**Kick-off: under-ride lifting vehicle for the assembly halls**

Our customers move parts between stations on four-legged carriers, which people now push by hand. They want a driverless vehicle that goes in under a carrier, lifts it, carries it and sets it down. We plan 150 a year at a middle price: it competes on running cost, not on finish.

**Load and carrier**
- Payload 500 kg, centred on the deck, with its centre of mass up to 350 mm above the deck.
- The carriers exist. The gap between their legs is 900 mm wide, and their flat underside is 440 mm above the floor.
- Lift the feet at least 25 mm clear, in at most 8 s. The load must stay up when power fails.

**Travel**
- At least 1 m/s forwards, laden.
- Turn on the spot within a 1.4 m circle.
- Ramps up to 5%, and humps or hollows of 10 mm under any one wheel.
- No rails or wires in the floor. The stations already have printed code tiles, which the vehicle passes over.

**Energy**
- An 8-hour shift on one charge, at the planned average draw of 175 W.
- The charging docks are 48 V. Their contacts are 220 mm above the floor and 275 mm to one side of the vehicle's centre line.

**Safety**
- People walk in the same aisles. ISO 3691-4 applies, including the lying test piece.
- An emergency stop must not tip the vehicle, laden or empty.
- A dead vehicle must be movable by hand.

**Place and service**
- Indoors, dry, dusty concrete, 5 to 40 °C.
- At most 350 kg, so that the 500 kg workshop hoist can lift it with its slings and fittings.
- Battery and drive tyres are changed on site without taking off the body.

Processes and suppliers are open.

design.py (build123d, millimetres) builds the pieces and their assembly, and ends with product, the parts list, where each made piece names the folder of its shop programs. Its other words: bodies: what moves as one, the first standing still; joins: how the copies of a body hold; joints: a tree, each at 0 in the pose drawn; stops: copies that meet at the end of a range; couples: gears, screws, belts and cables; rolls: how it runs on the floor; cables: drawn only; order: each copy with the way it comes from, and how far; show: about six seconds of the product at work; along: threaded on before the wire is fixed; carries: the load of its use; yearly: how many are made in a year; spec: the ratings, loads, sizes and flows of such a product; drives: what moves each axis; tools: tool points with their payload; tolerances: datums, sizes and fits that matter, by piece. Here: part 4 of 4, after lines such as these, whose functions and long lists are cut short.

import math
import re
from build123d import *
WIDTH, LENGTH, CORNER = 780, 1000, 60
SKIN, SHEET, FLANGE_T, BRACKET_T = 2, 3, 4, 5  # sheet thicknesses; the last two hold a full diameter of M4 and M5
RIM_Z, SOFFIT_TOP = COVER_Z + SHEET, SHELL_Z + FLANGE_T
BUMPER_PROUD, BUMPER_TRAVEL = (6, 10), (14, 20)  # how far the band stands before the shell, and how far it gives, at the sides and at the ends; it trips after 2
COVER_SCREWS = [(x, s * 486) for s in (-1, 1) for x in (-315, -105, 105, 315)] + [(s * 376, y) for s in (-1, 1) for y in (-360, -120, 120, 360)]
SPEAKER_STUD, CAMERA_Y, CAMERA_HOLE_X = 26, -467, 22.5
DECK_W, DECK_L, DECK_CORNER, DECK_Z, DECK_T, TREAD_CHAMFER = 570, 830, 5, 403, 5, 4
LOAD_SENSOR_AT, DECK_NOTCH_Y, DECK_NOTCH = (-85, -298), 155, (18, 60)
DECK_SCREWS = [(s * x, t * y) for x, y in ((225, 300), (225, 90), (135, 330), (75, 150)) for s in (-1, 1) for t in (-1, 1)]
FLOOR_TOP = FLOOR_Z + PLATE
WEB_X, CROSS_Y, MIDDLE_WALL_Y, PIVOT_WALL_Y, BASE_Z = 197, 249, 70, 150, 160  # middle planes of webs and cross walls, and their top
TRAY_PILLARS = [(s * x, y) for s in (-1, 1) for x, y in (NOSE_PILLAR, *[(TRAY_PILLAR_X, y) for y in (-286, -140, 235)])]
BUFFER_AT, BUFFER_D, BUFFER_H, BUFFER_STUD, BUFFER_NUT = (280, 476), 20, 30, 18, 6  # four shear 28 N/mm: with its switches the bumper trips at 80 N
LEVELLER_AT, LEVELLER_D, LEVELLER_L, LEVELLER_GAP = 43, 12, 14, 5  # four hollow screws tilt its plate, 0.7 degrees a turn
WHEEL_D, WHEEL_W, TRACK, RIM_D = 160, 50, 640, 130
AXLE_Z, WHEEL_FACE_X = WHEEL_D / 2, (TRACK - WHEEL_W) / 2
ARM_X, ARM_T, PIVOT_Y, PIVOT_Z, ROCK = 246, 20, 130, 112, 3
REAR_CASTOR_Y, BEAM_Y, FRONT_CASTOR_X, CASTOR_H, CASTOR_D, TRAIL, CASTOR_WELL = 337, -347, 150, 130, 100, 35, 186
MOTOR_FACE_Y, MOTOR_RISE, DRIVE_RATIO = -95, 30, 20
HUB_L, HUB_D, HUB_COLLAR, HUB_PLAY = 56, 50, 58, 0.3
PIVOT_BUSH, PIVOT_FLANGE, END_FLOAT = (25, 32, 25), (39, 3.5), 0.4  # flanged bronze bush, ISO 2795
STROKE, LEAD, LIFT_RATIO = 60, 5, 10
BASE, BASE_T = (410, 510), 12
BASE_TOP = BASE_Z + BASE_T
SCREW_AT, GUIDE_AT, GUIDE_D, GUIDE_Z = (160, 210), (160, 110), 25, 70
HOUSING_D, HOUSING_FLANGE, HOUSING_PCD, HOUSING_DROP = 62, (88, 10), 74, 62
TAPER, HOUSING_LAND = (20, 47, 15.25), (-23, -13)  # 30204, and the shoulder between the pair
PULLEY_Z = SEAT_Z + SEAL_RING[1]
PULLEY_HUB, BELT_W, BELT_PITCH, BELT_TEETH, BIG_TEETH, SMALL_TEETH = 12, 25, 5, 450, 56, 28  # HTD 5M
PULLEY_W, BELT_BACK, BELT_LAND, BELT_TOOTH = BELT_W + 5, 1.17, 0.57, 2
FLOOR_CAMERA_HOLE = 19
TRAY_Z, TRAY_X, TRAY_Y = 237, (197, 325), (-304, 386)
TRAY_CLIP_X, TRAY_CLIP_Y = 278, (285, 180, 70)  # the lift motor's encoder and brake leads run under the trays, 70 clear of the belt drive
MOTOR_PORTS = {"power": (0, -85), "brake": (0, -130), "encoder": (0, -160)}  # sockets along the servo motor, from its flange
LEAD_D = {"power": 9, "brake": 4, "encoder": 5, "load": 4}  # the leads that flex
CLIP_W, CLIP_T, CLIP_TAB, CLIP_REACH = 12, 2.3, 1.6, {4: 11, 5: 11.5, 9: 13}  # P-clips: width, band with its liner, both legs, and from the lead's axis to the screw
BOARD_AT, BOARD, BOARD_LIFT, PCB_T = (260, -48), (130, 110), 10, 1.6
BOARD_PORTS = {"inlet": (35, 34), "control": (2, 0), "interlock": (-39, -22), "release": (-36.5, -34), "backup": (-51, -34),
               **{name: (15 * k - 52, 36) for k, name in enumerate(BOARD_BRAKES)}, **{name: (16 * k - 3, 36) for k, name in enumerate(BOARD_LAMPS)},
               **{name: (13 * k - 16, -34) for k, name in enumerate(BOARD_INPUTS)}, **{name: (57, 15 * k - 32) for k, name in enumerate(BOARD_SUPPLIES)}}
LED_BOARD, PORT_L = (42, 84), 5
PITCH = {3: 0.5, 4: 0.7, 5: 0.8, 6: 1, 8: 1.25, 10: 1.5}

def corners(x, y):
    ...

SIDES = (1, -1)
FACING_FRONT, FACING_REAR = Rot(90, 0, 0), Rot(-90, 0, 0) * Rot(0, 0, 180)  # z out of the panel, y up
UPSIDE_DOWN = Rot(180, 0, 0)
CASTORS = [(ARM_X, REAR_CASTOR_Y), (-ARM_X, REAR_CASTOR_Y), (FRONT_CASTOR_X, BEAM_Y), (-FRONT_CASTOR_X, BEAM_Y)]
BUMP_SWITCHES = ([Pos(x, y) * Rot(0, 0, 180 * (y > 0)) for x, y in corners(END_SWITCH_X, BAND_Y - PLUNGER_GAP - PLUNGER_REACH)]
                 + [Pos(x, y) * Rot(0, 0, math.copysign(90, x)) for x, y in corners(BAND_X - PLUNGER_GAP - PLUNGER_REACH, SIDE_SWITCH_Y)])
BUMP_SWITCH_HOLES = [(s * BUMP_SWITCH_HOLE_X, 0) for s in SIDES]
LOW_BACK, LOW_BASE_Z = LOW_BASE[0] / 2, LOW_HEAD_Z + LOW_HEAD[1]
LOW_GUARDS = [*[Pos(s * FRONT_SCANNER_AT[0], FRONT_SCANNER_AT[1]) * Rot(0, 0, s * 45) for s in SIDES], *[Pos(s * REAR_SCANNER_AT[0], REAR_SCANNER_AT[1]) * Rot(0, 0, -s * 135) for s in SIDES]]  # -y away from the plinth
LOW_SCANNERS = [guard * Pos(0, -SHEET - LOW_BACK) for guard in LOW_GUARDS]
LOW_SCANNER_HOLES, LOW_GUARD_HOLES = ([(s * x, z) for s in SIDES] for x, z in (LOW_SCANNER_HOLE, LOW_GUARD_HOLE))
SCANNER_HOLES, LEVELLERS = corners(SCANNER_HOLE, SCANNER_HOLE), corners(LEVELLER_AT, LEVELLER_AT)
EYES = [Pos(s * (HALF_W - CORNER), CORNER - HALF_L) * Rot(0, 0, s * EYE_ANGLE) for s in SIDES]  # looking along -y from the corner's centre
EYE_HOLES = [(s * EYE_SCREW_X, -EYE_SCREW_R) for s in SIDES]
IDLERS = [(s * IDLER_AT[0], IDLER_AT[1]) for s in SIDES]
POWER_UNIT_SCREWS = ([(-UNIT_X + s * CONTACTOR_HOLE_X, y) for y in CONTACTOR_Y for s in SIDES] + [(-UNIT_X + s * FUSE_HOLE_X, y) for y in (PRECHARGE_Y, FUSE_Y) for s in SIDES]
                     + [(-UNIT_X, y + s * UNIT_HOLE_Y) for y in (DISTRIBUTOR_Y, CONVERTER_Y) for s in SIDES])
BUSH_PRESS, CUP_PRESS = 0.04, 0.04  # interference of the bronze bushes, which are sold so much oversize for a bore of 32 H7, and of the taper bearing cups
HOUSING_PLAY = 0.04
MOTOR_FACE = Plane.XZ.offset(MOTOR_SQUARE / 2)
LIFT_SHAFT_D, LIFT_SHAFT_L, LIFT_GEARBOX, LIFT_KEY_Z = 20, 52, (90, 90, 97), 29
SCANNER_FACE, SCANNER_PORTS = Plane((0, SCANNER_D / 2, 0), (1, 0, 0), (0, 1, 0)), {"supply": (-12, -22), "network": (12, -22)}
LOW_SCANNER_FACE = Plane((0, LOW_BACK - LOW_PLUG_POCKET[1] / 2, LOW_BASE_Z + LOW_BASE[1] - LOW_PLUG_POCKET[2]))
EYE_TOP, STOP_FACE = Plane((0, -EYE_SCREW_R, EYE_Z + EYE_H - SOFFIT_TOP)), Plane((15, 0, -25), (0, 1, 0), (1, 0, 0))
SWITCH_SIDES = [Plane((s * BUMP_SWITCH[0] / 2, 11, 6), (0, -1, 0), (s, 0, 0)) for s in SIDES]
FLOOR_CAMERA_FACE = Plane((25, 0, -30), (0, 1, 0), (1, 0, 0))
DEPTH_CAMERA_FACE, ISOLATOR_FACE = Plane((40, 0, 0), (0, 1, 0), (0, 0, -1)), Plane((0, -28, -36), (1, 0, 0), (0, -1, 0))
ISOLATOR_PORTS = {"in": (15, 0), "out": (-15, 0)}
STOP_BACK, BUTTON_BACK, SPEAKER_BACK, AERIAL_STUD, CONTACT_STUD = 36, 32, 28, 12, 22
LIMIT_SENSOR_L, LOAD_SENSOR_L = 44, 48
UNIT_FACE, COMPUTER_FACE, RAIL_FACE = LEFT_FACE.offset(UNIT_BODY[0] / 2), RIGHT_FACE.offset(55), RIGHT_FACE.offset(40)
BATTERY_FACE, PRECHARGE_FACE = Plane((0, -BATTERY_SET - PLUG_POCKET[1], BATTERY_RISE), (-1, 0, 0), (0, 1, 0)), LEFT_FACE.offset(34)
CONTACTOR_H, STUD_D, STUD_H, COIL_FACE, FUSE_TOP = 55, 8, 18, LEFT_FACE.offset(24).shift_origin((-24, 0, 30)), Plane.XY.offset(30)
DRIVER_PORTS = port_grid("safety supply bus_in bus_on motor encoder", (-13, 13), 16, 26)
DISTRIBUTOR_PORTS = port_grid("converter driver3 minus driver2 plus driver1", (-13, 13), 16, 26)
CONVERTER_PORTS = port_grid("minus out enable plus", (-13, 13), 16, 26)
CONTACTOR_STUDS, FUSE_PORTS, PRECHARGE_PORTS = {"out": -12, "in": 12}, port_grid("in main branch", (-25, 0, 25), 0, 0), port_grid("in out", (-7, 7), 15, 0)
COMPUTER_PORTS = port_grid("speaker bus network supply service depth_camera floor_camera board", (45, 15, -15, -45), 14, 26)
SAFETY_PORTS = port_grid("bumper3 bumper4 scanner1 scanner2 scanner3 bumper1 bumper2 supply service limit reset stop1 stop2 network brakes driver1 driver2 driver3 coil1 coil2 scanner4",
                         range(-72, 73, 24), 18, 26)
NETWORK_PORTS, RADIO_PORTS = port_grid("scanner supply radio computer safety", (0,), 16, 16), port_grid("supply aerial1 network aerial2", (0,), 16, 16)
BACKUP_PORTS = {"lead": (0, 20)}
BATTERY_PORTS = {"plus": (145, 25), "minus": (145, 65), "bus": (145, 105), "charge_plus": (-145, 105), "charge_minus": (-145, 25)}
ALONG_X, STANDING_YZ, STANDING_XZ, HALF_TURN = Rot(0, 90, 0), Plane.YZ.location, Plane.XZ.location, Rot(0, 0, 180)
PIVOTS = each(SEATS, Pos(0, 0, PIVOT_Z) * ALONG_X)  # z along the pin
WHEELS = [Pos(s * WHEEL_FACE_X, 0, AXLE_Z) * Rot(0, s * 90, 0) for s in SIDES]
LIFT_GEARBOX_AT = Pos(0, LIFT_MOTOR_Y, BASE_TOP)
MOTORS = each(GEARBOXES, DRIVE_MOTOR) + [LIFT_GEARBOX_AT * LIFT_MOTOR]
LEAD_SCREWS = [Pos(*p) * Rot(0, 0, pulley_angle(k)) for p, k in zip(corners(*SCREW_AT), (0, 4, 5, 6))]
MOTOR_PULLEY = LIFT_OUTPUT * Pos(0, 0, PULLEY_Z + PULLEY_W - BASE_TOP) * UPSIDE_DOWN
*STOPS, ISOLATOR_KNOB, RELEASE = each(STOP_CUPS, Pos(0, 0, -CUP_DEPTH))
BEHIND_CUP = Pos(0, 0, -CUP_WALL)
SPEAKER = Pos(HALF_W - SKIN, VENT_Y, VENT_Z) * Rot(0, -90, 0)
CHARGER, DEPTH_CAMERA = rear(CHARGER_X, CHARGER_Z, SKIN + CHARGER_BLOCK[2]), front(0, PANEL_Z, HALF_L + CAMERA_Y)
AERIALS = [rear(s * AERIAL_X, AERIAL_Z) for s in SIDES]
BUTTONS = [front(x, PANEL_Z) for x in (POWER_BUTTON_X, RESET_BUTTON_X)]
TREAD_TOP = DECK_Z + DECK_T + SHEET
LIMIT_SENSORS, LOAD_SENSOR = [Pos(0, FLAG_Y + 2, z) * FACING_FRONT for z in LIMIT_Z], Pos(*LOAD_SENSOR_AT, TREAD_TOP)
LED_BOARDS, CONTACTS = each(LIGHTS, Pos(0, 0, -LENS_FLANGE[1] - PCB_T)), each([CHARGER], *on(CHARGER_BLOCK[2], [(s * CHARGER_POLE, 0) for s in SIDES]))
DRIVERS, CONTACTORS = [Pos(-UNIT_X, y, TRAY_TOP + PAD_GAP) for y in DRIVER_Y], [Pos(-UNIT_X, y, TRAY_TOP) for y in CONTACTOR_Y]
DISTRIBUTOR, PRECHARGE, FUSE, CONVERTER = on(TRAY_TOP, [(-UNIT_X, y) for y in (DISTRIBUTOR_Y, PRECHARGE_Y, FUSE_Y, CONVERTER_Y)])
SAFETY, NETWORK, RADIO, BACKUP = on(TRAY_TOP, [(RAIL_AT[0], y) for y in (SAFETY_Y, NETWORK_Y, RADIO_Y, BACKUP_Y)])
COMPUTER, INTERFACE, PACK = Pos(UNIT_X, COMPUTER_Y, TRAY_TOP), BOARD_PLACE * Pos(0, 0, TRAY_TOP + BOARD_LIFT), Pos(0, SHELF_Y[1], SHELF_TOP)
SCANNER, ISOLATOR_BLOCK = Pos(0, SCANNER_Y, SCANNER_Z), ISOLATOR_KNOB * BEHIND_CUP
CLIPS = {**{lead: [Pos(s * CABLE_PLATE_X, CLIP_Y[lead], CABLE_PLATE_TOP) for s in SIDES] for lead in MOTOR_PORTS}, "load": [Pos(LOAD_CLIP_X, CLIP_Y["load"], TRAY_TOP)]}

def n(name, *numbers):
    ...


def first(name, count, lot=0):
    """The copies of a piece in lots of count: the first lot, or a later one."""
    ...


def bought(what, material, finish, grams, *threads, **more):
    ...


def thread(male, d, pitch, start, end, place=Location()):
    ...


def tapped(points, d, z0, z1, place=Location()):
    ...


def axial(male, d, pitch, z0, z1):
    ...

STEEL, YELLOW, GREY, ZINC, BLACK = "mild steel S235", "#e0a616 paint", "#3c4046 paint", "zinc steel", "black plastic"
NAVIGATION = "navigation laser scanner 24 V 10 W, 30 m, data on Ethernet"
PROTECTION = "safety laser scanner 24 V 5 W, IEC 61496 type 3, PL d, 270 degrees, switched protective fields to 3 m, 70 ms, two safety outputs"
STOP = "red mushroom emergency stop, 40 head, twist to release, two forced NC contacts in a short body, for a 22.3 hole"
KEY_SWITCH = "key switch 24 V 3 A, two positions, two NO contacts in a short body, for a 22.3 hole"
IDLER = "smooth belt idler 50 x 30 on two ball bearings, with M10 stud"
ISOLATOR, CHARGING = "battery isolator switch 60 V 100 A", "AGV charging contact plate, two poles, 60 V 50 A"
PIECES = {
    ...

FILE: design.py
    "Screw pulley": bought("timing pulley HTD 5M, 56 teeth, 25 mm belt, bore 20, keyway", "aluminium 6061", "aluminium", 470,
                           thread(False, 6, 1, (TAPER[0] / 2 + 2.8, 0, PULLEY_W + PULLEY_HUB / 2), (TAPER[0] / 2 + 11, 0, PULLEY_W + PULLEY_HUB / 2))),
    "Motor pulley": bought("timing pulley HTD 5M, 28 teeth, 25 mm belt, bore 20, keyway", "steel", "blackened steel", 350,
                           thread(False, 6, 1, (LIFT_SHAFT_D / 2 + 2.8, 0, PULLEY_W + PULLEY_HUB / 2), (LIFT_SHAFT_D / 2 + 11, 0, PULLEY_W + PULLEY_HUB / 2))),
    "Lift belt": bought("timing belt HTD 5M, 25 wide, endless, 2250 long, 450 teeth", "rubber", "black rubber", 195, flexible=True),
    "Idler stud": bought(IDLER, "steel", ZINC, 115, axial(True, 10, 1.5, 0, -BASE_T)), "Idler roller": bought(IDLER, "aluminium", "aluminium", 170),
    "Guide bush": bought("flanged plain guide bush 25 x 40 x 112, self-lubricating bronze, 25 N/mm2, bore F7", "bronze", "bronze", 830),
    "Stop collar": bought("clamp collar 25 x 45 x 15, slit, with its M6 screw", "steel", "blackened steel", 125),
    "Limit sensor": bought("inductive proximity sensor M12, 24 V, 4 mm", "nickel brass", "nickel", 30, axial(True, 12, 1, 0, -LIMIT_SENSOR_L)),
    "Limit sensor nut": bought("thin nut M12 x 1", "nickel brass", "nickel", 4, axial(False, 12, 1, 0, 4)),
    "Load sensor": bought("inductive proximity sensor M18, 24 V, 8 mm", "nickel brass", BLACK, 55, axial(True, 18, 1, 0, -LOAD_SENSOR_L)),
    "Load sensor nut": bought("thin nut M18 x 1", "nickel brass", "nickel", 8, axial(False, 18, 1, 0, 4)),
    "Floor camera": bought("floor-code camera with ring light, USB 3, bus powered, 3 W", "aluminium", "black paint", 200, *tapped(corners(FLOOR_CAMERA_HOLE, FLOOR_CAMERA_HOLE), 4, 0, -10)),
    "Depth camera": bought("stereo depth camera, USB, 3 W", "aluminium", "aluminium", 75, *tapped([(s * CAMERA_HOLE_X, 0) for s in SIDES], 4, 0, 8)),
    "Navigation scanner base": bought(NAVIGATION, "aluminium", "black paint", 550, *tapped(SCANNER_HOLES, 5, 0, 9)),
    "Navigation scanner head": bought(NAVIGATION, "PC", "#3a0814 plastic", 250), "Status lamp": bought(NAVIGATION, "PC", "#a8ff8c plastic", 1),
    "Levelling screw": bought("hollow levelling screw M12 x 1 x 14, hexagon bore 6, with locking patch", "steel", ZINC, 9, axial(True, LEVELLER_D, 1, 0, LEVELLER_L)),
    "Low scanner": bought(PROTECTION, "aluminium and PC", BLACK, 550, *[thread(False, 4, PITCH[4], (x, LOW_BACK, z), (x, LOW_BACK - 9, z)) for x, z in LOW_SCANNER_HOLES]),
    "Corner sensor": bought("diffuse photoelectric sensor 24 V", "PBT", BLACK, 25, *tapped(EYE_HOLES, 3, 0, 8)),
    "Bumper switch": bought("plunger limit switch, forced-opening NC, 24 V 3 A, opens at 1.5 of 22 mm travel, through-wired", "zinc", "#2858a0 plastic", 70, *tapped(BUMP_SWITCH_HOLES, 5, 0, 10)),
    "Rubber buffer": bought("bonded rubber buffer 20 x 30, M6 x 18 stud and M6 hole 6 deep", "rubber NR on steel", "black rubber", 24, axial(True, 6, 1, BUFFER_H, BUFFER_H + BUFFER_STUD),
                            axial(False, 6, 1, 0, BUFFER_NUT)),
    "Grommet": bought("rubber grommet 12 x 8 x 2", "rubber", "black rubber", 1),
    "Weld stud": bought("weld stud M4 x 16, ISO 13918 PT", STEEL, "copper", 1.5, axial(True, 4, 0.7, 2, 16)),
    "Power button": bought("lit latching metal push button 24 V, 27 bezel, for a 22.3 hole", "stainless steel 304", "#f0703c plastic", 34, axial(True, 22, 1, 0, -16)),
    "Reset button": bought("momentary metal push button 24 V, 27 bezel, for a 22.3 hole", "stainless steel 304", "stainless steel", 34, axial(True, 22, 1, 0, -16)),
    "Button nut": bought("panel nut M22 x 1", "nickel brass", "nickel", 5, axial(False, 22, 1, 0, 3)),
    "Emergency stop body": bought(STOP, "PA6", BLACK, 14, axial(True, 22, 1.5, -0.5, -13)), "Emergency stop button": bought(STOP, "PA6", "#b02828 plastic", 14),
    "Emergency stop contacts": bought(STOP, "PA6", "grey plastic", 32, axial(False, 22, 1.5, 0, -12)),
    "Brake release key switch": bought(KEY_SWITCH, "zinc", "chrome", 45, axial(True, 22, 1.5, -0.5, -13)),
    "Brake release contacts": bought(KEY_SWITCH, "PA6", "grey plastic", 32, axial(False, 22, 1.5, 0, -12)),
    "Isolator knob": bought(ISOLATOR, "PA6", "red plastic", 25, axial(True, 22, 1.5, -0.5, -13)), "Isolator switch": bought(ISOLATOR, "PA6", BLACK, 220, axial(False, 22, 1.5, 0, -12)),
    "Aerial": bought("flat patch antenna 2.4 and 5 GHz", "ABS", BLACK, 15, axial(True, 12, 1, 0, -12)), "Aerial nut": bought("thin nut M12 x 1", "nickel brass", "nickel", 4, axial(False, 12, 1, 0, 4)),
    "Charging block": bought(CHARGING, "PA6", BLACK, 78), "Charging contact": bought(CHARGING, "copper", "copper", 68, axial(True, 8, 1.25, -10, -22)),
    "Speaker": bought("speaker 66 mm, 8 ohm, 5 W", "steel", BLACK, 110),
    **{name: bought(f"rubber-lined P-clip for a {LEAD_D[lead]} mm cable, {CLIP_W} wide, M5", "steel with a rubber liner", ZINC, grams)
       for name, lead, grams in (("Power lead clip", "power", 6), ("Encoder lead clip", "encoder", 4.5), ("Small lead clip", "brake", 4))},
    "Board standoff": bought("hexagon standoff M3 x 10, male and female", "brass", "brass", 2, axial(True, 3, 0.5, 0, -6), axial(False, 3, 0.5, BOARD_LIFT, BOARD_LIFT - 6)),
    "Servo driver": bought("servo driver 48 V, 20 A, 60 A peak, CANopen, with 24 V logic feed, STO, safe encoder output and braking resistor", "aluminium", "black paint", 600),
    "Thermal pad": bought("silicone thermal pad 0.5 mm", "silicone", "#7fa0c8 plastic", 7),
    "Contactor": bought("sealed DC contactor 100 A with mirror contact, coil 24 V 4 W with suppressor", "PA6", BLACK, 250),
    "Precharge resistor": bought("wire-wound resistor 22 ohm 100 W in an aluminium case", "aluminium", "aluminium", 120),
    "Distribution block": bought("cased DC distribution block 100 A, 80 V, with three 30 A fused outlets and a 0 V bar", "PA6", "grey plastic", 420),
    "Main fuse": bought("fuse holder with 63 A main fuse and 10 A branch fuse, 80 V DC", "PA6", "#c03020 plastic", 120),
    "Converter": bought("isolated DC-DC converter 48 V to 24 V, 240 W, with remote on/off", "aluminium", "aluminium", 520),
    "Vehicle computer": bought("fanless vehicle controller 24 V 25 W, CAN, Ethernet, USB, I/O", "aluminium", "#30343c paint", 1200),
    "DIN rail": bought("DIN rail TH 35 x 7.5, 285 long", "steel", ZINC, 100),
    "Safety controller": bought("modular two-channel safety controller 24 V 5 W, with speed monitoring, tested two-pole outputs and rail clip", "PA6", "yellow plastic", 850),
    "Network switch": bought("five-port Ethernet switch 24 V 3 W, with rail clip", "aluminium", "#30343c paint", 220),
    "Radio": bought("wireless network client 24 V 5 W, two aerial ports, with rail clip", "ABS", "grey plastic", 200),
    "Release battery": bought("LiFePO4 buffer battery 24 V 1.5 Ah with its own charger, 2 A fuse, BMS protection and thermistor, with rail clip", "ABS", "#24507c plastic", 450),
    "Wiring duct": bought("slotted wiring duct 60 x 40, 600 long", "PVC", "grey plastic", 175),
    "Battery": bought("LiFePO4 battery pack 48 V 30 Ah in a steel case, with its own 100 A fuse, BMS protection and thermistors", "steel", "#24507c paint", 20000),
}

PIECES["Deck plate"]["threads"] = [thread(False, 18, 1, (*LOAD_SENSOR_AT, DECK_T), (*LOAD_SENSOR_AT, 0))]
PIECES["Scanner plate"]["threads"] = [thread(False, LEVELLER_D, 1, (x, y, BRACKET_T), (x, y, 0)) for x, y in LEVELLERS]

SIDE_NAMES = ("right", "left")
CASTOR_NAMES, CASTOR_ON = ("right rear", "left rear", "right front", "left front"), ("right rocker", "left rocker", "castor beam", "castor beam")


def motor_case_of(k):
    return [f"Servo motor {part}-{k + 1}" for part in ("stator", "brake", "encoder")]


def pivot_of(k):
    return [f"Pivot hub-{k + 1}", *first("Pivot bush", 2, k)]


def castor_of(k):
    return [f"Castor pad-{k + 1}", f"Castor plate-{k + 1}", *first("Castor screw, thread lock", 4, k)]


TABLE_WELDMENT = [*first("Side tube", 2), *first("End tube", 2), *first("Cross tube", 2), *first("Carrier", 4)]
BODIES = {
    "chassis": ["Floor plate-1"],
    **{f"{side} rocker": [f"Rocker arm-{k + 1}", f"Drive plate-{k + 1}", f"{side.title()} gearbox case-1", *first("Gearbox dowel", 2, k), *first("Gearbox screw", 4, k), *motor_case_of(k),
                          *first("Motor screw", 4, k), *pivot_of(k), *castor_of(k)] for k, side in enumerate(SIDE_NAMES)},
    "castor beam": ["Castor beam-1", *pivot_of(2), *castor_of(2), *castor_of(3)],
    **{f"{side} wheel": [f"Wheel gearbox output-{k + 1}", f"Wheel hub-{k + 1}", f"Tyre-{k + 1}", *first("Wheel screw, thread lock", 6, k)] for k, side in enumerate(SIDE_NAMES)},
    **{f"{side} rotor": [f"Servo motor rotor-{k + 1}", f"Wheel gearbox input-{k + 1}"] for k, side in enumerate(SIDE_NAMES)},
    **{f"{name} fork": [f"Castor fork-{k + 1}"] for k, name in enumerate(CASTOR_NAMES)},
    **{f"{name} castor wheel": [f"Castor wheel-{k + 1}"] for k, name in enumerate(CASTOR_NAMES)},
    "table": [*TABLE_WELDMENT, *first("Lift nut", 4), *first("Lift nut screw", 16), *first("Guide shaft", 4), *first("Guide screw", 4), *first("Stop collar", 8), "Limit flag-1",
              *first("Flag screw, thread lock", 2), "Deck plate-1", *first("Deck skirt", 2), "Tread plate-1", *first("Deck screw", len(DECK_SCREWS)), "Load sensor-1", "Load sensor nut-1"],
    **{f"lift screw {k}": [f"Lead screw-{k}", f"Screw pulley-{k}", f"Pulley key-{k}", f"Seal ring-{k}", f"Pulley set screw, thread lock-{k}", f"Bearing lock nut-{k}", *first("Taper bearing inner ring", 2, k - 1)] for k in range(1, 5)},
    "lift pulley": ["Lift gearbox output-1", "Motor pulley-1", "Pulley set screw, thread lock-5"],
    "lift rotor": ["Servo motor rotor-3", "Lift gearbox input-1"],
    **{f"idler {k}": [f"Idler roller-{k}"] for k in (1, 2)},
}
X, Y, Z = [1, 0, 0], [0, 1, 0], [0, 0, 1]
UP, DOWN, AHEAD, BEHIND = Z, [0, 0, -1], [0, -1, 0], Y


def hinge(name, on_body, at, axis, **more):
    return {"name": name, "type": "hinge", "on": on_body, "moves": name, "at": list(at), "axis": axis, **more}


JOINTS = [
    *[hinge(name, "chassis", pivot.position, axis, range=[-ROCK, ROCK], holds_by="load") for name, pivot, axis in zip(CASTOR_ON, PIVOTS, (X, X, Y))],
    *[hinge(f"{side} wheel", f"{side} rocker", (s * TRACK / 2, 0, AXLE_Z), X) for side, s in zip(SIDE_NAMES, SIDES)],
    *[hinge(f"{side} rotor", f"{side} rocker", motor.position, Y) for side, motor in zip(SIDE_NAMES, MOTORS)],
    *[hinge(f"{name} fork", carrier, (x, y, CASTOR_H), Z) for name, carrier, (x, y) in zip(CASTOR_NAMES, CASTOR_ON, CASTORS)],
    *[hinge(f"{name} castor wheel", f"{name} fork", (x, y + TRAIL, CASTOR_D / 2), X) for name, (x, y) in zip(CASTOR_NAMES, CASTORS)],
    {"name": "lift", "type": "slide", "on": "chassis", "moves": "table", "at": [0, 0, DECK_Z], "axis": Z, "range": [0, STROKE]},
    *[hinge(f"lift screw {k + 1}", "chassis", (x, y, BASE_TOP), Z) for k, (x, y) in enumerate(corners(*SCREW_AT))],
    hinge("lift pulley", "chassis", LIFT_GEARBOX_AT.position, Z),
    hinge("lift rotor", "chassis", MOTORS[2].position, Y),
    *[hinge(f"idler {k + 1}", "chassis", (x, y, PULLEY_Z), Z) for k, (x, y) in enumerate(IDLERS)],
]
COUPLES = [
    *[{"follows": f"{side} rotor", "drive": f"{side} wheel", "ratio": DRIVE_RATIO, "between": [f"Wheel gearbox input-{k + 1}", f"Wheel gearbox output-{k + 1}"], "unit": True} for k, side in enumerate(SIDE_NAMES)],
    *[{"follows": f"lift screw {k}", "drive": "lift", "ratio": -360 / LEAD, "between": [f"Lead screw-{k}", f"Lift nut-{k}"], "unit": True} for k in range(1, 5)],
    {"follows": "lift pulley", "drive": "lift screw 1", "ratio": BIG_TEETH / SMALL_TEETH, "between": ["Motor pulley-1", "Screw pulley-1"], "belt": "Lift belt-1"},
    *[{"follows": f"lift screw {k}", "drive": "lift screw 1", "between": [f"Screw pulley-{k}", "Screw pulley-1"], "belt": "Lift belt-1"} for k in (2, 3, 4)],
    # the belt is not crossed: the idlers run on its back, which turns them the other way
    *[{"follows": f"idler {k}", "drive": f"lift screw {k}", "between": [f"Idler roller-{k}", f"Screw pulley-{k}"], "belt": "Lift belt-1", "crossed": True} for k in (1, 2)],
    {"follows": "lift rotor", "drive": "lift pulley", "ratio": LIFT_RATIO, "between": ["Lift gearbox input-1", "Lift gearbox output-1"], "unit": True},
]


def join(kind, base, *others):
    return [[other, base, kind] for other in others]


def pairs(kind, these, those):
    return [[a, b, kind] for a, b in zip(these, those)]


CHASSIS_BARS = [*first("Base post", 4), *first("Shell pillar", 4), *first("Tray pillar", len(TRAY_PILLARS)), *first("Shelf pillar", 4), *first("Cable plate", 2), *first("Seat pad", 3), *first("Stop block", 2)]
WALLS = [*first("Cross wall", 2), *first("Rear wall", 2)]
RAIL_UNITS = ["Safety controller-1", "Network switch-1", "Radio-1", "Release battery-1"]
JOINS = [  # MIG fillets on plate and tube, TIG on the 2 mm skins, stud welding for the studs
    *join("weld", "Floor plate-1", *first("Web", 2), *WALLS, *first("Gusset", 2), *CHASSIS_BARS, "Plinth wall-1", "Left plinth wall-1"),
    *[j for wall in WALLS for j in join("weld", wall, *first("Web", 2))], *join("weld", "Cross wall-1", *first("Gusset", 2)),
    *pairs("weld", n("Seat pad", 1, 2, 3, 3), [*first("Web", 2), *first("Gusset", 2)]), *pairs("weld", first("Stop block", 2), first("Web", 2)),
    *join("press", "Plinth wall-1", *n("Plinth nut", 1, 2, 7, 8)), *join("press", "Left plinth wall-1", *n("Plinth nut", 3, 4, 5, 6)), *join("press", "Slot roof-1", *first("Hatch nut", 4)),
    *pairs("weld", [*first("Drive plate", 2), *first("Castor pad", 4)], [*first("Rocker arm", 2) * 2, "Castor beam-1", "Castor beam-1"]),
    *pairs("weld", first("Pivot hub", 3), [*first("Rocker arm", 2), "Castor beam-1"]),
    *[j for k in range(3) for j in (*join("press", f"Pivot hub-{k + 1}", *first("Pivot bush", 2, k)), *join("press", f"Seat pad-{k + 1}", *first("Seat dowel", 2, k)),
                                    *join("weld", f"Seat foot-{k + 1}", *first("Seat cheek", 2, k)))],
    *pairs("glue", first("Stop pad", 3), first("Seat foot", 3)), *pairs("press", first("Tyre", 2), first("Wheel hub", 2)),
    *join("press", "Right gearbox case-1", *n("Gearbox dowel", 1, 2)), *join("press", "Left gearbox case-1", *n("Gearbox dowel", 3, 4)), *pairs("press", first("Base dowel", 2), n("Base post", 1, 3)),
    *pairs("clamp", [*first("Wheel gearbox input", 2), "Lift gearbox input-1"], first("Servo motor rotor", 3)),
    *[j for k in range(4) for j in (*join("press", f"Screw housing-{k + 1}", *first("Taper bearing outer ring", 2, k), f"Shaft seal-{k + 1}", f"End cap-{k + 1}"),
                                    *join("press", f"Lead screw-{k + 1}", f"Taper bearing inner ring-{2 * k + 1}", f"Seal ring-{k + 1}"))],  # the lower cone slides, so that the nut can set the pair
    *pairs("clamp", first("Stop collar", 8), first("Guide shaft", 4) * 2),
    *[j for side in first("Side tube", 2) for j in join("weld", side, *first("End tube", 2), *first("Cross tube", 2))],
    *pairs("weld", first("Carrier", 4), n("Cross tube", 1, 1, 2, 2)),
    *join("weld", "Deck plate-1", *first("Deck skirt", 2)), ["Deck skirt-1", "Deck skirt-2", "weld"],
    *join("weld", "Bumper ledge-1", "Bumper band-1", *n("Bumper boss", 3, 4), *first("Splice block", 2)),
    *join("weld", "Rear bumper ledge-1", "Bumper band-2", *n("Bumper boss", 1, 2)), *join("weld", "Bumper band-2", *first("Splice tongue", 2)),
    *join("weld", "Front skin-1", "Rear skin-1", "Soffit-1", "Top flange-1", "Slot floor-1", "Slot roof-1", "Stop cup-1"),
    *join("weld", "Rear skin-1", "Soffit-1", "Top flange-1", *n("Stop cup", 2, 3, 4), *first("Door strip", 2), *first("Weld stud", 2)),
    *join("weld", "Slot wall-1", "Slot floor-1", "Slot roof-1"), ["Centre post-1", "Soffit-1", "weld"], ["Camera bracket-1", "Scanner hatch-1", "weld"],

    *join("glue", "Front skin-1", "Camera window-1", *first("Light lens", 2)), ["Cover gasket-1", "Top cover-1", "glue"],
    *join("clamp", "DIN rail-1", *RAIL_UNITS),
]


def put(names, way=UP, travel=60, **more):
    return {"put": [names] if isinstance(names, str) else list(names), "from": list(way), "travel": travel, **more}


def start(*names):
    return {"put": list(names)}


def group(name, steps, way=UP, travel=200):
    return [{"group": name, "steps": steps}, put(f"@{name}", way, travel)]


def along(place, z=1):
    """The way that a place's z axis points, or the opposite."""
    return [round(z * v, 4) for v in place.z_axis.direction]


def pivot_steps(k):
    """Hub and bushes go into the arm; then the seat is pinned on."""
    out, back = along(PIVOTS[k]), along(PIVOTS[k], -1)
    steps = [put(f"Pivot hub-{k + 1}", out, 70), put(f"Pivot bush-{2 * k + 1}", out, 30), put(f"Pivot bush-{2 * k + 2}", back, 30)]
    seat = [start(f"Seat foot-{k + 1}"), put(first("Seat cheek", 2, k)), put(f"Stop pad-{k + 1}")]
    return [*steps, *group(f"seat {k + 1}", seat, DOWN, 120), put(f"Pivot pin-{k + 1}", out, 100), put(first("Pin set screw, thread lock", 2, k), UP, 25)]


def castor_steps(k):
    return [put([f"Castor {part}-{k + 1}" for part in ("plate", "fork", "wheel")], DOWN, 80), put(first("Castor screw, thread lock", 4, k), DOWN, 30)]


def motor_steps(k):
    back = along(MOTORS[k], -1)
    return [put([*motor_case_of(k), f"Servo motor rotor-{k + 1}"], back, 60), put(first("Motor screw", 4, k), back, 30)]


def rocker_steps(k):
    out = along(WHEELS[k])
    gearbox = [start(f"{SIDE_NAMES[k].title()} gearbox case-1", f"Wheel gearbox input-{k + 1}", f"Wheel gearbox output-{k + 1}"), put(first("Gearbox dowel", 2, k), UP, 30), *motor_steps(k)]
    return [start(f"Rocker arm-{k + 1}"), put([f"Drive plate-{k + 1}", f"Castor pad-{k + 1}"], DOWN, 150), *pivot_steps(k),
            *group(f"gearmotor {k + 1}", gearbox, DOWN, 150), put(first("Gearbox screw", 4, k)), *castor_steps(k),
            *group(f"wheel {k + 1}", [start(f"Wheel hub-{k + 1}"), put(f"Tyre-{k + 1}", out)], out, 60), put(first("Wheel screw, thread lock", 6, k), out)]


def low_scanner_steps(k):
    out, back = (along(LOW_GUARDS[k] * FACING_FRONT, z) for z in (1, -1))
    scanner = [start(f"Low scanner guard-{k + 1}"), put(f"Low scanner-{k + 1}", out, 90), put(first("Low scanner screw, thread lock", 2, k), back, 20)]
    return [*group(f"low scanner {k + 1}", scanner, out, 100), put(first("Low guard screw, thread lock", 2, k), out, 80)]


def lead_screw_steps(k):
    keyway = along(LEAD_SCREWS[k - 1] * ALONG_X)
    screw = [start(f"Lead screw-{k}", f"Lift nut-{k}"), put(f"Pulley key-{k}", keyway, 20), put(f"Screw pulley-{k}", DOWN, 130), put(f"Pulley set screw, thread lock-{k}", keyway, 15),
             put(f"Seal ring-{k}", DOWN, 90)]
    upper, lower = ([f"Taper bearing {part} ring-{j}" for part in ("outer", "inner")] for j in (2 * k - 1, 2 * k))
    return [put(upper, UP, 40), put(f"Shaft seal-{k}", UP, 20), *group(f"lead screw {k}", screw, UP, 80), put(lower, DOWN, 60), put(f"Bearing lock nut-{k}", DOWN, 40), put(f"End cap-{k}", DOWN, 20)]


LIFT_STEPS = [
    start("Lift base-1"), put(first("Screw housing", 4)), put(first("Housing screw", 16)), put(first("Guide bush", 4), DOWN, 120), put(first("Bush screw, thread lock", 16), DOWN),
    *[step for k in range(1, 5) for step in lead_screw_steps(k)],
    put("Floor camera-1", DOWN), put(first("Floor camera screw", 4)),
    *group("lift gearmotor", [start("Lift gearbox case-1", "Lift gearbox input-1", "Lift gearbox output-1"), *motor_steps(2)], DOWN, 150),
    put("Motor plate-1"), put(first("Lift gearbox screw", 4)), put(first("Motor plate washer", 4)), put(first("Motor plate screw", 4)), put("Motor pulley-1"), put("Pulley set screw, thread lock-5", along(MOTOR_PULLEY * ALONG_X), 10),
    put("Jack block-1"), put(first("Jack block screw", 2)), put("Jack screw, thread lock-1", AHEAD, 30),
    *[put([f"Idler stud-{k}", f"Idler roller-{k}"]) for k in (1, 2)],
    {"put": ["Lift belt-1"], "in_place": "wound"},  # the endless belt is dropped over the screws, laid round the idlers and tensioned by the jack screw
    put(first("Guide shaft", 4), UP, 210), put(first("Stop collar", 4), DOWN, 40), put(first("Stop collar", 4, 1), UP, 140),
    put("Limit bracket-1"), put(first("Limit bracket screw, thread lock", 2)), put(first("Limit sensor", 2), BEHIND), put(first("Limit sensor nut", 2), AHEAD, 30), put(first("Limit sensor nut", 2, 1), BEHIND, 40),
]
SHELL_STEPS = [
    start("Front skin-1"), put("Stop cup-1", BEHIND),
    *group("scanner slot", [start("Slot roof-1"), put(first("Hatch nut", 4), DOWN, 20), put("Slot wall-1", DOWN), put("Slot floor-1", DOWN)], BEHIND, 800),
    *group("rear skin", [start("Rear skin-1"), put([*n("Stop cup", 2, 3, 4), *first("Door strip", 2)], AHEAD), put(first("Weld stud", 2), along(SPEAKER), 30)], BEHIND),
    put("Soffit-1", DOWN), put("Centre post-1", DOWN), put("Top flange-1"),
    put(first("Light lens", 2), BEHIND, 30), put(first("LED board", 2), BEHIND, 30), put(first("LED board screw", 4), BEHIND, 250),
    put("Camera window-1", BEHIND, 200),
    put(["Power button-1", "Reset button-1"], AHEAD), put(first("Button nut", 2), BEHIND, 40),
    *[step for k, way in ((1, AHEAD), (2, BEHIND)) for step in (put([f"Emergency stop body-{k}", f"Emergency stop button-{k}"], way), put(f"Emergency stop contacts-{k}", [-v for v in way], 30))],
    *[{"put": [f"Corner sensor-{k + 1}"], "path": [along(eye * FACING_FRONT, -200), [0, 0, -100]]} for k, eye in enumerate(EYES)], put(first("Corner sensor screw", 4), DOWN, 20),
    put("Speaker-1", along(SPEAKER), 30), put(first("Stud nut", 2), along(SPEAKER), 20),
    put("Isolator knob-1", BEHIND), put("Isolator switch-1", AHEAD, 30), put("Brake release key switch-1", BEHIND), put("Brake release contacts-1", AHEAD, 30),
    put(first("Aerial", 2), BEHIND), put(first("Aerial nut", 2), AHEAD, 300),
    put(["Charging block-1", *first("Charging contact", 2)], AHEAD, 300), put(first("Charging block screw", 4), BEHIND), put([*first("Charging block nut", 4), *first("Contact nut", 2)], AHEAD, 300),
]
POWER_TRAY_STEPS = [start("Power tray-1"), put(first("Thermal pad", 3)), put(first("Servo driver", 3)), put(first("Driver screw, thread lock", 6)),
                    put([*first("Contactor", 2), "Precharge resistor-1", "Distribution block-1", "Main fuse-1", "Converter-1"]), put(first("Power unit screw, thread lock", len(POWER_UNIT_SCREWS))),
                    put(n("Encoder lead clip", 3, 4, 5), DOWN), put(n("Clip screw, thread lock", 8, 9, 10), DOWN)]
CONTROL_TRAY_STEPS = [start("Control tray-1"), put(["Vehicle computer-1", "DIN rail-1"]), put([*first("Computer screw, thread lock", 4), *first("Rail screw, thread lock", 3)]),
                      *[put(unit, BEHIND, 300) for unit in RAIL_UNITS],
                      put(first("Board standoff", 6)), put("Interface board-1"), put(first("Board screw, thread lock", 6)), put("Small lead clip-3"), put("Clip screw, thread lock-7"),
                      put(n("Small lead clip", 4, 5, 6), DOWN), put(n("Clip screw, thread lock", 11, 12, 13), DOWN)]
SCANNER_STEPS = [start("Scanner plate-1"), put(first("Levelling screw", 4), UP, 20), put(["Navigation scanner base-1", "Navigation scanner head-1", "Status lamp-1"]),
                 put(first("Scanner screw, thread lock", 4), DOWN, 20)]
HATCH_STEPS = [start("Scanner hatch-1"), put("Camera bracket-1"), put("Depth camera-1", AHEAD), put(first("Depth camera screw, thread lock", 2), BEHIND, 20)]
TABLE_STEPS = [start("Side tube-1"), put([*first("End tube", 2), *first("Cross tube", 2)], UP, 80), put("Side tube-2", UP, 80), put(first("Carrier", 4), DOWN),
               put("Limit flag-1", BEHIND, 20), put(first("Flag screw, thread lock", 2), BEHIND, 20)]
ORDER = [
    start("Floor plate-1"), put(first("Web", 2)), put(WALLS, UP, 140), put(first("Gusset", 2), UP, 140), put(CHASSIS_BARS, UP, 220),
    *[step for wall, guards in (("Plinth wall", [0, 3]), ("Left plinth wall", [1, 2]))
      for step in group(wall.lower(), [start(f"{wall}-1"), *[put(first("Plinth nut", 2, k), along(LOW_GUARDS[k] * FACING_REAR), 20) for k in guards]], UP, 220)],
    put(first("Seat dowel", 6)), put(n("Grommet", 1, 2), BEHIND, 20), put(n("Grommet", 3, 4), AHEAD, 20),
    *[step for k, side in enumerate(SIDE_NAMES) for step in group(f"{side} rocker", rocker_steps(k), UP, 260)],
    *group("castor beam", [start("Castor beam-1"), put(n("Castor pad", 3, 4), DOWN, 120), *pivot_steps(2), *castor_steps(2), *castor_steps(3)], UP, 260),
    put(first("Seat screw", 12)), put(first("Wheel guard", 2), UP, 220), put(first("Guard screw, thread lock", 4)),
    put([*first("Power lead clip", 2), *first("Encoder lead clip", 2), *first("Small lead clip", 2)]), put(first("Clip screw, thread lock", 6)),
    put(first("Base dowel", 2)), *group("lift", LIFT_STEPS), put(first("Base screw", 4), UP, 80),
    put(first("Bumper switch", 8)), put(first("Bumper switch washer", 16), DOWN, 20), put(first("Bumper switch screw, thread lock", 16), DOWN, 20),
    put(first("Scanner bracket", 2), UP, 150), put(first("Bracket screw", 4), DOWN, 20), *[step for k in range(4) for step in low_scanner_steps(k)],
    *group("shell", SHELL_STEPS, UP, 350), put(first("Shell washer", 4)), put(first("Shell screw, thread lock", 4)),
    *group("navigation scanner", SCANNER_STEPS, UP, 260), put(first("Scanner plate screw", 4), UP, 260),
    {"group": "hatch", "steps": HATCH_STEPS}, {"put": ["@hatch"], "path": [[0, 0, 5], [0, 30, 0], [0, 0, 120]]}, put(first("Hatch screw, thread lock", 4), UP, 120),
    *group("front bumper", [start("Bumper ledge-1"), put("Bumper band-1", DOWN), put([*n("Bumper boss", 3, 4), *first("Splice block", 2)], DOWN), put(n("Rubber buffer", 3, 4), DOWN)], AHEAD, 560),
    *group("rear bumper", [start("Rear bumper ledge-1"), put("Bumper band-2", DOWN), put([*n("Bumper boss", 1, 2), *first("Splice tongue", 2)], DOWN), put(n("Rubber buffer", 1, 2), DOWN)], BEHIND, 560),
    put(first("Splice screw, thread lock", 4), DOWN, 40), put(first("Buffer washer", 4), DOWN, 20), put(first("Buffer screw", 4), DOWN, 20),
    *group("power tray", POWER_TRAY_STEPS), *group("control tray", CONTROL_TRAY_STEPS), put(first("Tray screw, thread lock", len(TRAY_PILLARS))), put("Wiring duct-1", UP, 200), put(first("Duct screw, thread lock", 2)),
    {"group": "shelf", "steps": [start("Battery shelf-1"), put(first("Battery slide", 2)), put(first("Slide screw, thread lock", 6))]},
    {"put": ["@shelf"], "path": [[0, 0, 15], [0, 260, 0]]}, put(first("Shelf screw, thread lock", 4)),
    *group("table", TABLE_STEPS), put(first("Lift nut screw", 16)), put(first("Guide screw", 4)),
    put("Battery-1", BEHIND, 260), put("Battery stop-1", BEHIND), put([*first("Battery screw, thread lock", 2), *first("Battery stop screw, thread lock", 2)], BEHIND),
    put("Battery door-1", BEHIND), put(first("Door screw, thread lock", 6), BEHIND),
    *group("deck", [start("Deck plate-1"), put("Deck skirt-1", DOWN, 80), put("Deck skirt-2", DOWN, 80), put("Load sensor-1", DOWN, 80), put("Load sensor nut-1", DOWN, 80)], UP, 80),
    put("Tread plate-1"), put(first("Deck screw", len(DECK_SCREWS))),
    *group("cover", [start("Top cover-1"), put("Cover gasket-1", DOWN, 20)], UP, 60), put(first("Cover screw, thread lock", len(COVER_SCREWS))),
]


# ================================================================ cables
BEND = 3.5  # bend radius, in diameters of the cable; each lead runs straight for its plug's length first; plugs and ties are left off
RED, DARK, ORANGE, GREEN, PALE, SAFE, VIOLET = "red rubber", "black rubber", "orange rubber", "green rubber", "grey rubber", "yellow rubber", "purple rubber"


def port(place, face=Plane.XY, at=(0, 0), out=PORT_L):
    """Where a cable meets its socket; z is the way it leaves."""
    return place * face.location * Pos(*at, out)


def ports(place, face, named, out=PORT_L):
    return {name: port(place, face, at, out) for name, at in named.items()}


def tail(place, depth):
    return place * Pos(0, 0, -depth) * UPSIDE_DOWN


def cable(d, finish, start, end, way, moves_with="chassis", clip=None):
    """Each leg of the way runs square to the last, to the coordinates that it names, or to the far socket's on a bare axis. From a moving part, the second leg flexes up to its clip."""
    turns, r = [start.position], BEND * d
    for leg in way.split():
        to = dict(re.findall(r"([xyz])([-.\d]*)", leg))
        turns.append(Vector([float(to[axis] or far) if axis in to else here for axis, here, far in zip("xyz", turns[-1], end.position)]))
    points = [(start.position, start.z_axis.direction)]
    for a, b, c in zip(turns, turns[1:], turns[2:]):
        u, v = (b - a).normalized(), (c - b).normalized()
        points += [(b - u * r, u), (b + (v - u) * r * (1 - math.sqrt(0.5)), (u + v).normalized()), (b + v * r, v)]
    points.append((end.position, -end.z_axis.direction))
    if clip:
        points.insert(4, (clip.position + Vector(0, 0, CLIP_T + d / 2), points[3][1]))
    through = [[moves_with if k < 4 else "chassis", [round(v, 2) for v in at], [round(v, 3) for v in heading]] for k, (at, heading) in enumerate(points)]
    return {"d": d, "finish": finish, "through": through}


def under_tray(lead):
    return round(TRAY_Z - CLIP_T - LEAD_D[lead] / 2, 1)


def lug(contactor, stud, heading, rise):
    """Where a lead leaves a contactor's stud; heading 0 is forwards."""
    return contactor * Pos(0, CONTACTOR_STUDS[stud], CONTACTOR_H + rise) * Rot(0, 0, heading) * FACING_FRONT * Pos(0, 0, STUD_D / 2)


pack, isolator, fuse = ports(PACK, BATTERY_FACE, BATTERY_PORTS), ports(ISOLATOR_BLOCK, ISOLATOR_FACE, ISOLATOR_PORTS), ports(FUSE, FUSE_TOP, FUSE_PORTS)
contactor = [{"out": lug(p, "out", 0, 6), "in": lug(p, "in", 180, 6), "coil": port(p, COIL_FACE)} for p in CONTACTORS]
driver, block = [ports(p, UNIT_FACE, DRIVER_PORTS) for p in DRIVERS], ports(DISTRIBUTOR, UNIT_FACE, DISTRIBUTOR_PORTS)
precharge = ports(PRECHARGE, PRECHARGE_FACE, PRECHARGE_PORTS)
converter, motor = ports(CONVERTER, UNIT_FACE, CONVERTER_PORTS), [ports(p, MOTOR_FACE, MOTOR_PORTS) for p in MOTORS]
board, computer = ports(INTERFACE, Plane.XY, BOARD_PORTS, PCB_T), ports(COMPUTER, COMPUTER_FACE, COMPUTER_PORTS)
safety, network, radio, backup = (ports(p, RAIL_FACE, named) for p, named in ((SAFETY, SAFETY_PORTS), (NETWORK, NETWORK_PORTS), (RADIO, RADIO_PORTS), (BACKUP, BACKUP_PORTS)))
scanner = ports(SCANNER, SCANNER_FACE, SCANNER_PORTS)
low_scanner = [port(p, LOW_SCANNER_FACE) for p in LOW_SCANNERS]
*stop, release = [port(p * BEHIND_CUP, STOP_FACE) for p in (*STOPS, RELEASE)]
stud = [p * Pos(0, 0, 1 - CONTACT_STUD) * Rot(a, 0, 0) * Pos(0, 0, 4) for p, a in zip(CONTACTS, (-90, 90))]  # ring lugs are left off
bumper = [[port(p * Pos(0, 0, FLOOR_TOP), side) for side in SWITCH_SIDES] for p in BUMP_SWITCHES]
eye = [port(p * Pos(0, 0, SOFFIT_TOP), EYE_TOP) for p in EYES]

# Rails
#   48 V traction, 48 A rated and 85 A for a moment: battery with its own fuse, isolator, 63 A fuse, contactors 2 and 1 in series, distribution block; 10 mm2 cores.
#     From the block each driver has its own 30 A fuse and 2 x 4 mm2 lead. The resistor lies across contactor 1: contactor 2 closes first and charges the drivers
#     with 2.4 A at most, and contactor 1 follows a second later.
#   48 V control, 3 A: 10 A branch fuse to the converter, and back to the block's 0 V bar; 2.5 mm2 cores. The power button works the converter's remote on/off,
#     so with it off nothing draws from the battery.
#   24 V, 5.8 A of the converter's 10 A: to the interface board. Its fused outlets feed safety controller (4 A), computer (3 A), switch, radio, navigation scanner and the
#     release battery's charger (1 A each), and each lamp and sensor (0.25 A). Inlet, safety controller, other outlets, brakes, lamps, sensors and release battery
#     each have a plug of their own pitch or pin count.
#   24 V release, 1 A for an hour: the release battery, through the rear key switch, throws the board's relay and lifts both wheel brakes, so that a dead or stopped vehicle
#     can be pushed. The key's second contact tells the safety controller, which then holds the drivers in STO.
#   48 V charge, 30 A: rear contacts to the battery's charge port, which its BMS keeps dead until the charger is docked; 10 mm2 cores.
# Drives
#   Right wheel, left wheel and lift motor: drivers 1, 2 and 3, orange 4 x 2.5 mm2, 16 A rated and 40 A for a moment. Their encoders: the same drivers, green.
#   Their brakes, 24 V 0.5 A each, black: the safety controller switches and tests both poles; on the board each has a 1 A fuse and a 33 V suppressor for a quick drop.
#   A yellow lead from the safety controller to each driver carries 24 V for its logic, both STO channels and the encoder's safe speed signal.
#   CAN, violet: computer, drivers 1 to 3, battery BMS.
# Safety controller, yellow
#   Inputs: both stop buttons (two channels each), eight bumper switches (an end and a side switch in series at each corner), both safety outputs
#     of each of the four low scanners, lower lift limit sensor, reset button, release key, both mirror contacts, three speeds.
#   Outputs: STO, wheel brakes, lift brake, both contactor coils, and each low scanner's 24 V and field set.
#   The low scanners carry the protective fields. They look out of all four corners, all round the vehicle, in a plane 113 above the floor,
#     which meets the lying test piece of ISO 3691-4. The scanner in the slot only navigates.
#   A scanner stops the vehicle on the drivers' ramp; STO and the brakes follow at standstill. A stop button or the bumper gives STO and the brakes at once and opens both contactors.
#   Safe speeds: 1.2 m/s ahead under a field of 1.0 m (0.12 s and a ramp of 1.5 m/s2 take 0.62 m); 0.3 m/s in reverse, and at the corners when turning, under a field of 0.3 m.
#     With a field muted for docking the vehicle only runs straight, at 0.05 m/s: the bumper trips after 2, and 0.05 s and the brakes take 3.8 more of its 20.
# Sensors and signals, grey
#   Interface board: upper lift limit sensor, load sensor, both corner sensors, both lamps; one 8-core cable takes them to the computer's inputs and outputs.
#   Computer: depth camera and floor camera on USB, speaker. Ethernet switch: computer, safety controller, navigation scanner, radio with its two aerials.
CABLES = [
    cable(6, RED, pack["plus"], isolator["in"], "y490 x-195 z145 y x z"),
    cable(6, RED, isolator["out"], fuse["in"], "z155 x-190 z205 y z326 x z"),
    cable(6, RED, fuse["main"], contactor[1]["in"], "z y"),
    cable(6, RED, contactor[1]["out"], contactor[0]["in"], "y"),
    cable(6, RED, contactor[0]["out"], block["plus"], "y45 x-370 z355 y z x"),
    cable(6, DARK, pack["minus"], block["minus"], "y486 x-200 z205 y320 x-370 y z x"),
    cable(9, DARK, block["driver1"], driver[0]["supply"], "x-370 yz x"),
    cable(9, DARK, block["driver2"], driver[1]["supply"], "x-374 yz x"),
    cable(9, DARK, block["driver3"], driver[2]["supply"], "x-374 yz x"),
    cable(4, RED, precharge["in"], lug(CONTACTORS[0], "in", -90, 14), "x-311 yz x"),
    cable(4, RED, precharge["out"], lug(CONTACTORS[0], "out", -90, 14), "x-311 yz x"),
    cable(4, RED, fuse["branch"], converter["plus"], "z319 y x-351 z x"),
    cable(4, DARK, block["converter"], converter["minus"], "x-365 y x"),
    cable(4, PALE, tail(BUTTONS[0], BUTTON_BACK), converter["enable"], "y-448 z390 x-335 y x-380 z x"),
    cable(6, RED, stud[0], pack["charge_plus"], "z y430 x205 y495 x y"),
    cable(6, DARK, stud[1], pack["charge_minus"], "z145 x215y486 z x y"),
    cable(6, DARK, converter["out"], board["inlet"], "x-358 y55 x z315 y z"),
    cable(4, DARK, board["computer"], computer["supply"], "z289 y-45 x356 z225 y z x"),
    cable(4, DARK, board["safety"], safety["supply"], "z x335 y x"),
    cable(4, DARK, board["network"], network["supply"], "z310 x340 y z x"),
    cable(4, DARK, board["radio"], radio["supply"], "z295 y85 x345 y245 z y x"),
    cable(4, DARK, board["scanner"], scanner["supply"], "z289 y-20 x380 y-305 x z y"),
    cable(4, DARK, board["backup"], backup["lead"], "z320 x335 y z x"),
    cable(4, DARK, board["release"], release, "z289 x340 z320 y z380 x230 z x"),
    cable(9, ORANGE, motor[0]["power"], driver[0]["motor"], "z196.8 x379 y-320 z281.5 x-380 z380 y z x", "right rocker", CLIPS["power"][0]),
    cable(9, ORANGE, motor[1]["power"], driver[1]["motor"], "z196.8 x-381 yz x", "left rocker", CLIPS["power"][1]),
    cable(9, ORANGE, motor[2]["power"], driver[2]["motor"], "x-190 z195 x-380 y-10 z y x"),
    cable(5, GREEN, motor[0]["encoder"], driver[0]["encoder"], "z194.8 x370 y-310 z275 x-360 y z x", "right rocker", CLIPS["encoder"][0]),
    cable(5, GREEN, motor[1]["encoder"], driver[1]["encoder"], "z194.8 x-381 yz x", "left rocker", CLIPS["encoder"][1]),
    cable(5, GREEN, motor[2]["encoder"], driver[2]["encoder"], f"x-100 z154 y315 x-200 z{under_tray('encoder')} x-{TRAY_CLIP_X} y25 x-360 z270 y z x"),
    cable(4, DARK, motor[0]["brake"], board["brake1"], "z194.3 x361 z310 x y z", "right rocker", CLIPS["brake"][0]),
    cable(4, DARK, motor[1]["brake"], board["brake2"], "z194.3 x-380 y-310 z285 x z315 y z", "left rocker", CLIPS["brake"][1]),
    cable(4, DARK, motor[2]["brake"], board["brake3"], f"x-79 z160 x220 z{under_tray('brake')} x{TRAY_CLIP_X} y16 x340 z310 y x z"),
    cable(4, VIOLET, computer["bus"], driver[0]["bus_on"], "x356 z290 y-285 z259 x-355 z y x"),
    cable(4, VIOLET, driver[0]["bus_in"], driver[1]["bus_on"], "x-351 y x"),
    cable(4, VIOLET, driver[1]["bus_in"], driver[2]["bus_on"], "x-351 y x"),
    cable(4, VIOLET, pack["bus"], driver[2]["bus_in"], "y490 x-325 z250 y x-355 z x"),
    cable(5, SAFE, driver[0]["safety"], safety["driver1"], "x-360 z220 y35 z270 x380 y x335 z x"),
    cable(5, SAFE, driver[1]["safety"], safety["driver2"], "x-355 z215 y40 z265 x333 y115 z y x"),
    cable(5, SAFE, driver[2]["safety"], safety["driver3"], "x-355 y-40 z220 x-310 y35 x-350 z260 x375 y145 x335 z y x"),
    cable(4, SAFE, stop[0], safety["stop1"], "x373 yz x"),
    cable(4, SAFE, stop[1], safety["stop2"], "x-310 z390 x365 y z x"),
    *[cable(4, SAFE, bumper[k][1 - k % 2], bumper[k + 4][k % 2], "x y") for k in range(4)],
    cable(4, SAFE, bumper[0][0], safety["bumper1"], "x140 z80 y390 z160 x195 z235 x329 y z x"),
    cable(4, SAFE, bumper[1][1], safety["bumper2"], "x-140 z80 y375 z160 x200 z225 x340 y z x"),
    cable(4, SAFE, bumper[2][0], safety["bumper3"], "x-80 z80 y-415 z214 y-342 x340 y55 z y x"),
    cable(4, SAFE, bumper[3][1], safety["bumper4"], "x80 z80 y-415 z220 x329 y z x"),
    cable(5, SAFE, low_scanner[0], safety["scanner1"], "z214 x355 y z x"),
    cable(5, SAFE, low_scanner[1], safety["scanner2"], "z207 y-350 x352 y z x"),
    cable(5, SAFE, low_scanner[2], safety["scanner3"], "z210 y380 x-220 z162 x195 z215 x335 y z x"),
    cable(5, SAFE, low_scanner[3], safety["scanner4"], "z230 x362 y z x"),
    cable(4, SAFE, tail(BUTTONS[1], BUTTON_BACK), safety["reset"], "y-435 z312 y-335 x315 z390 y x355 z x"),
    cable(4, SAFE, contactor[0]["coil"], safety["coil1"], "x-315 y70 x360 z y x"),
    cable(4, SAFE, contactor[1]["coil"], safety["coil2"], "x-320 y65 x365 z y x"),
    cable(5, SAFE, board["interlock"], safety["brakes"], "z x333 y x"),
    cable(4, SAFE, tail(LIMIT_SENSORS[0], LIMIT_SENSOR_L + PORT_L), safety["limit"], "y15 x50 z280 y75 x355 z320 y z x"),
    cable(4, PALE, tail(LIMIT_SENSORS[1], LIMIT_SENSOR_L + PORT_L), board["limit"], "y30 z260 x z295 y z"),
    cable(4, PALE, tail(LOAD_SENSOR, LOAD_SENSOR_L + PORT_L), board["load"], "z249.3 x255 z295 x325 y x z", "table", CLIPS["load"][0]),
    cable(4, PALE, eye[0], board["eye1"], "z220 y z289 x z"),
    cable(4, PALE, eye[1], board["eye2"], "z220 y-342 x324 y-314 z252 y z289 x z"),
    cable(4, PALE, tail(LED_BOARDS[0], 0), board["lamp1"], "y-468 z300 x310 y x z"),
    cable(4, PALE, tail(LED_BOARDS[1], 0), board["lamp2"], "y-455 z305 y-338 x305 y x z"),
    cable(5, PALE, board["control"], computer["board"], "z325 x380 y z x"),
    cable(4, PALE, port(DEPTH_CAMERA, DEPTH_CAMERA_FACE), computer["depth_camera"], "y-442 z390 x356 y z x"),
    cable(4, PALE, port(Pos(0, 0, BASE_Z), FLOOR_CAMERA_FACE), computer["floor_camera"], "x100 z180 x222 z231 x375 y z x"),
    cable(4, PALE, port(SPEAKER, out=SPEAKER_BACK), computer["speaker"], "x340 z220 y55 x380 y z x"),
    cable(5, PALE, computer["network"], network["computer"], "x378 yz x"),
    cable(5, PALE, safety["network"], network["safety"], "x333 yz x"),
    cable(5, PALE, scanner["network"], network["scanner"], "y-280 z x345 z225 y z x"),
    cable(5, PALE, radio["network"], network["radio"], "x380 y245 x335 y x"),
    cable(3, DARK, tail(AERIALS[0], AERIAL_STUD), radio["aerial1"], "y450 x326 z y x"),
    cable(3, DARK, tail(AERIALS[1], AERIAL_STUD), radio["aerial2"], "y445 x326 z y x"),
]

product = {
    "name": "Lifting AGV, under-ride mobile robot, 500 kg",
    "yearly": 150,
    "pieces": PIECES,
    "bodies": BODIES,
    "joins": JOINS,
    "joints": JOINTS,
    "stops": [*[{"joint": f"{side} rocker", "at": ROCK, "between": [f"Drive plate-{k + 1}", f"Web-{k + 1}"]} for k, side in enumerate(SIDE_NAMES)],
              *[{"joint": f"{side} rocker", "at": -ROCK, "between": [f"Rocker arm-{k + 1}", f"Stop block-{k + 1}"]} for k, side in enumerate(SIDE_NAMES)],
              *[{"joint": "castor beam", "at": s * ROCK, "between": ["Castor beam-1", "Stop pad-3"]} for s in SIDES],
              {"joint": "lift", "at": 0, "between": ["Stop collar-5", "Guide bush-1"]}, {"joint": "lift", "at": STROKE, "between": ["Stop collar-1", "Guide bush-1"]}],
    "couples": COUPLES,
    # wheels: 2.4 N m x 20 x 0.9, and in travel the drivers' ramp of 1.5 m/s2 asks no more than 60 N m of the peak; lift: the driver limits the motor to 1.3 N m, and to 1.7 N m for a moment
    "drives": [*[{"joint": f"{side} wheel", "by": [f"Servo motor stator-{k + 1}", f"Servo motor rotor-{k + 1}"], "rated": 43, "peak": 110, "speed": 860, "brake": True} for k, side in enumerate(SIDE_NAMES)],
               {"joint": "lift", "by": ["Servo motor stator-3", "Servo motor rotor-3"], "rated": 9000, "peak": 12000, "speed": 10, "brake": True}],
    "tools": [{"on": "Tread plate-1", "at": [0, 0, TREAD_TOP], "payload_kg": 500}],
    "carries": [{"on": ["Tread plate-1"], "newtons": 4900}],
    "rolls": {"along": AHEAD, "wheels": [*[[f"{side} wheel", f"Tyre-{k + 1}"] for k, side in enumerate(SIDE_NAMES)], *[[f"{name} castor wheel", f"Castor wheel-{k + 1}"] for k, name in enumerate(CASTOR_NAMES)]]},
    "tolerances": {
        "Screw housing": {"general": "ISO 2768-mK", "datums": [[HOUSING_FLANGE[0] / 2 - 2, 0, 0], [(HOUSING_D - HOUSING_PLAY) / 2, 0, -HOUSING_DROP / 2]],
                          "features": [{"at": [0, 0, z], "d": TAPER[1] - CUP_PRESS, "size": "H7", "position": 0.04, "ra": 1.6} for z in (HOUSING_LAND[0] - 6, HOUSING_LAND[1] + 6)]},
        "Pivot hub": {"general": "ISO 2768-mK", "datums": [[HUB_COLLAR / 2 - 2, 0, ARM_T / 2], [HUB_D / 2, 0, 0]],
                      "features": [{"at": [0, 0, 0], "d": PIVOT_BUSH[1], "size": "H7", "position": 0.04, "ra": 1.6}]},
        "together": [["Lift base", "Base post"], ["Seat foot", "Seat pad"]]},
    "cables": CABLES,
    "order": ORDER,
    "show": [{"light": True, "seconds": 0.3}, {"move": {"roll": 450}, "seconds": 1.5}, {"move": {"lift": STROKE}, "seconds": 1.5}, {"move": {"roll": 900}, "seconds": 1.5}, {"move": {"lift": 0}, "seconds": 1.5}],
    "spec": {"size": [WIDTH + 2 * BUMPER_PROUD[0], LENGTH + 2 * BUMPER_PROUD[1], 412], "grams": 280000, "volts": 48, "watts": 175, "run_hours": 8},
}
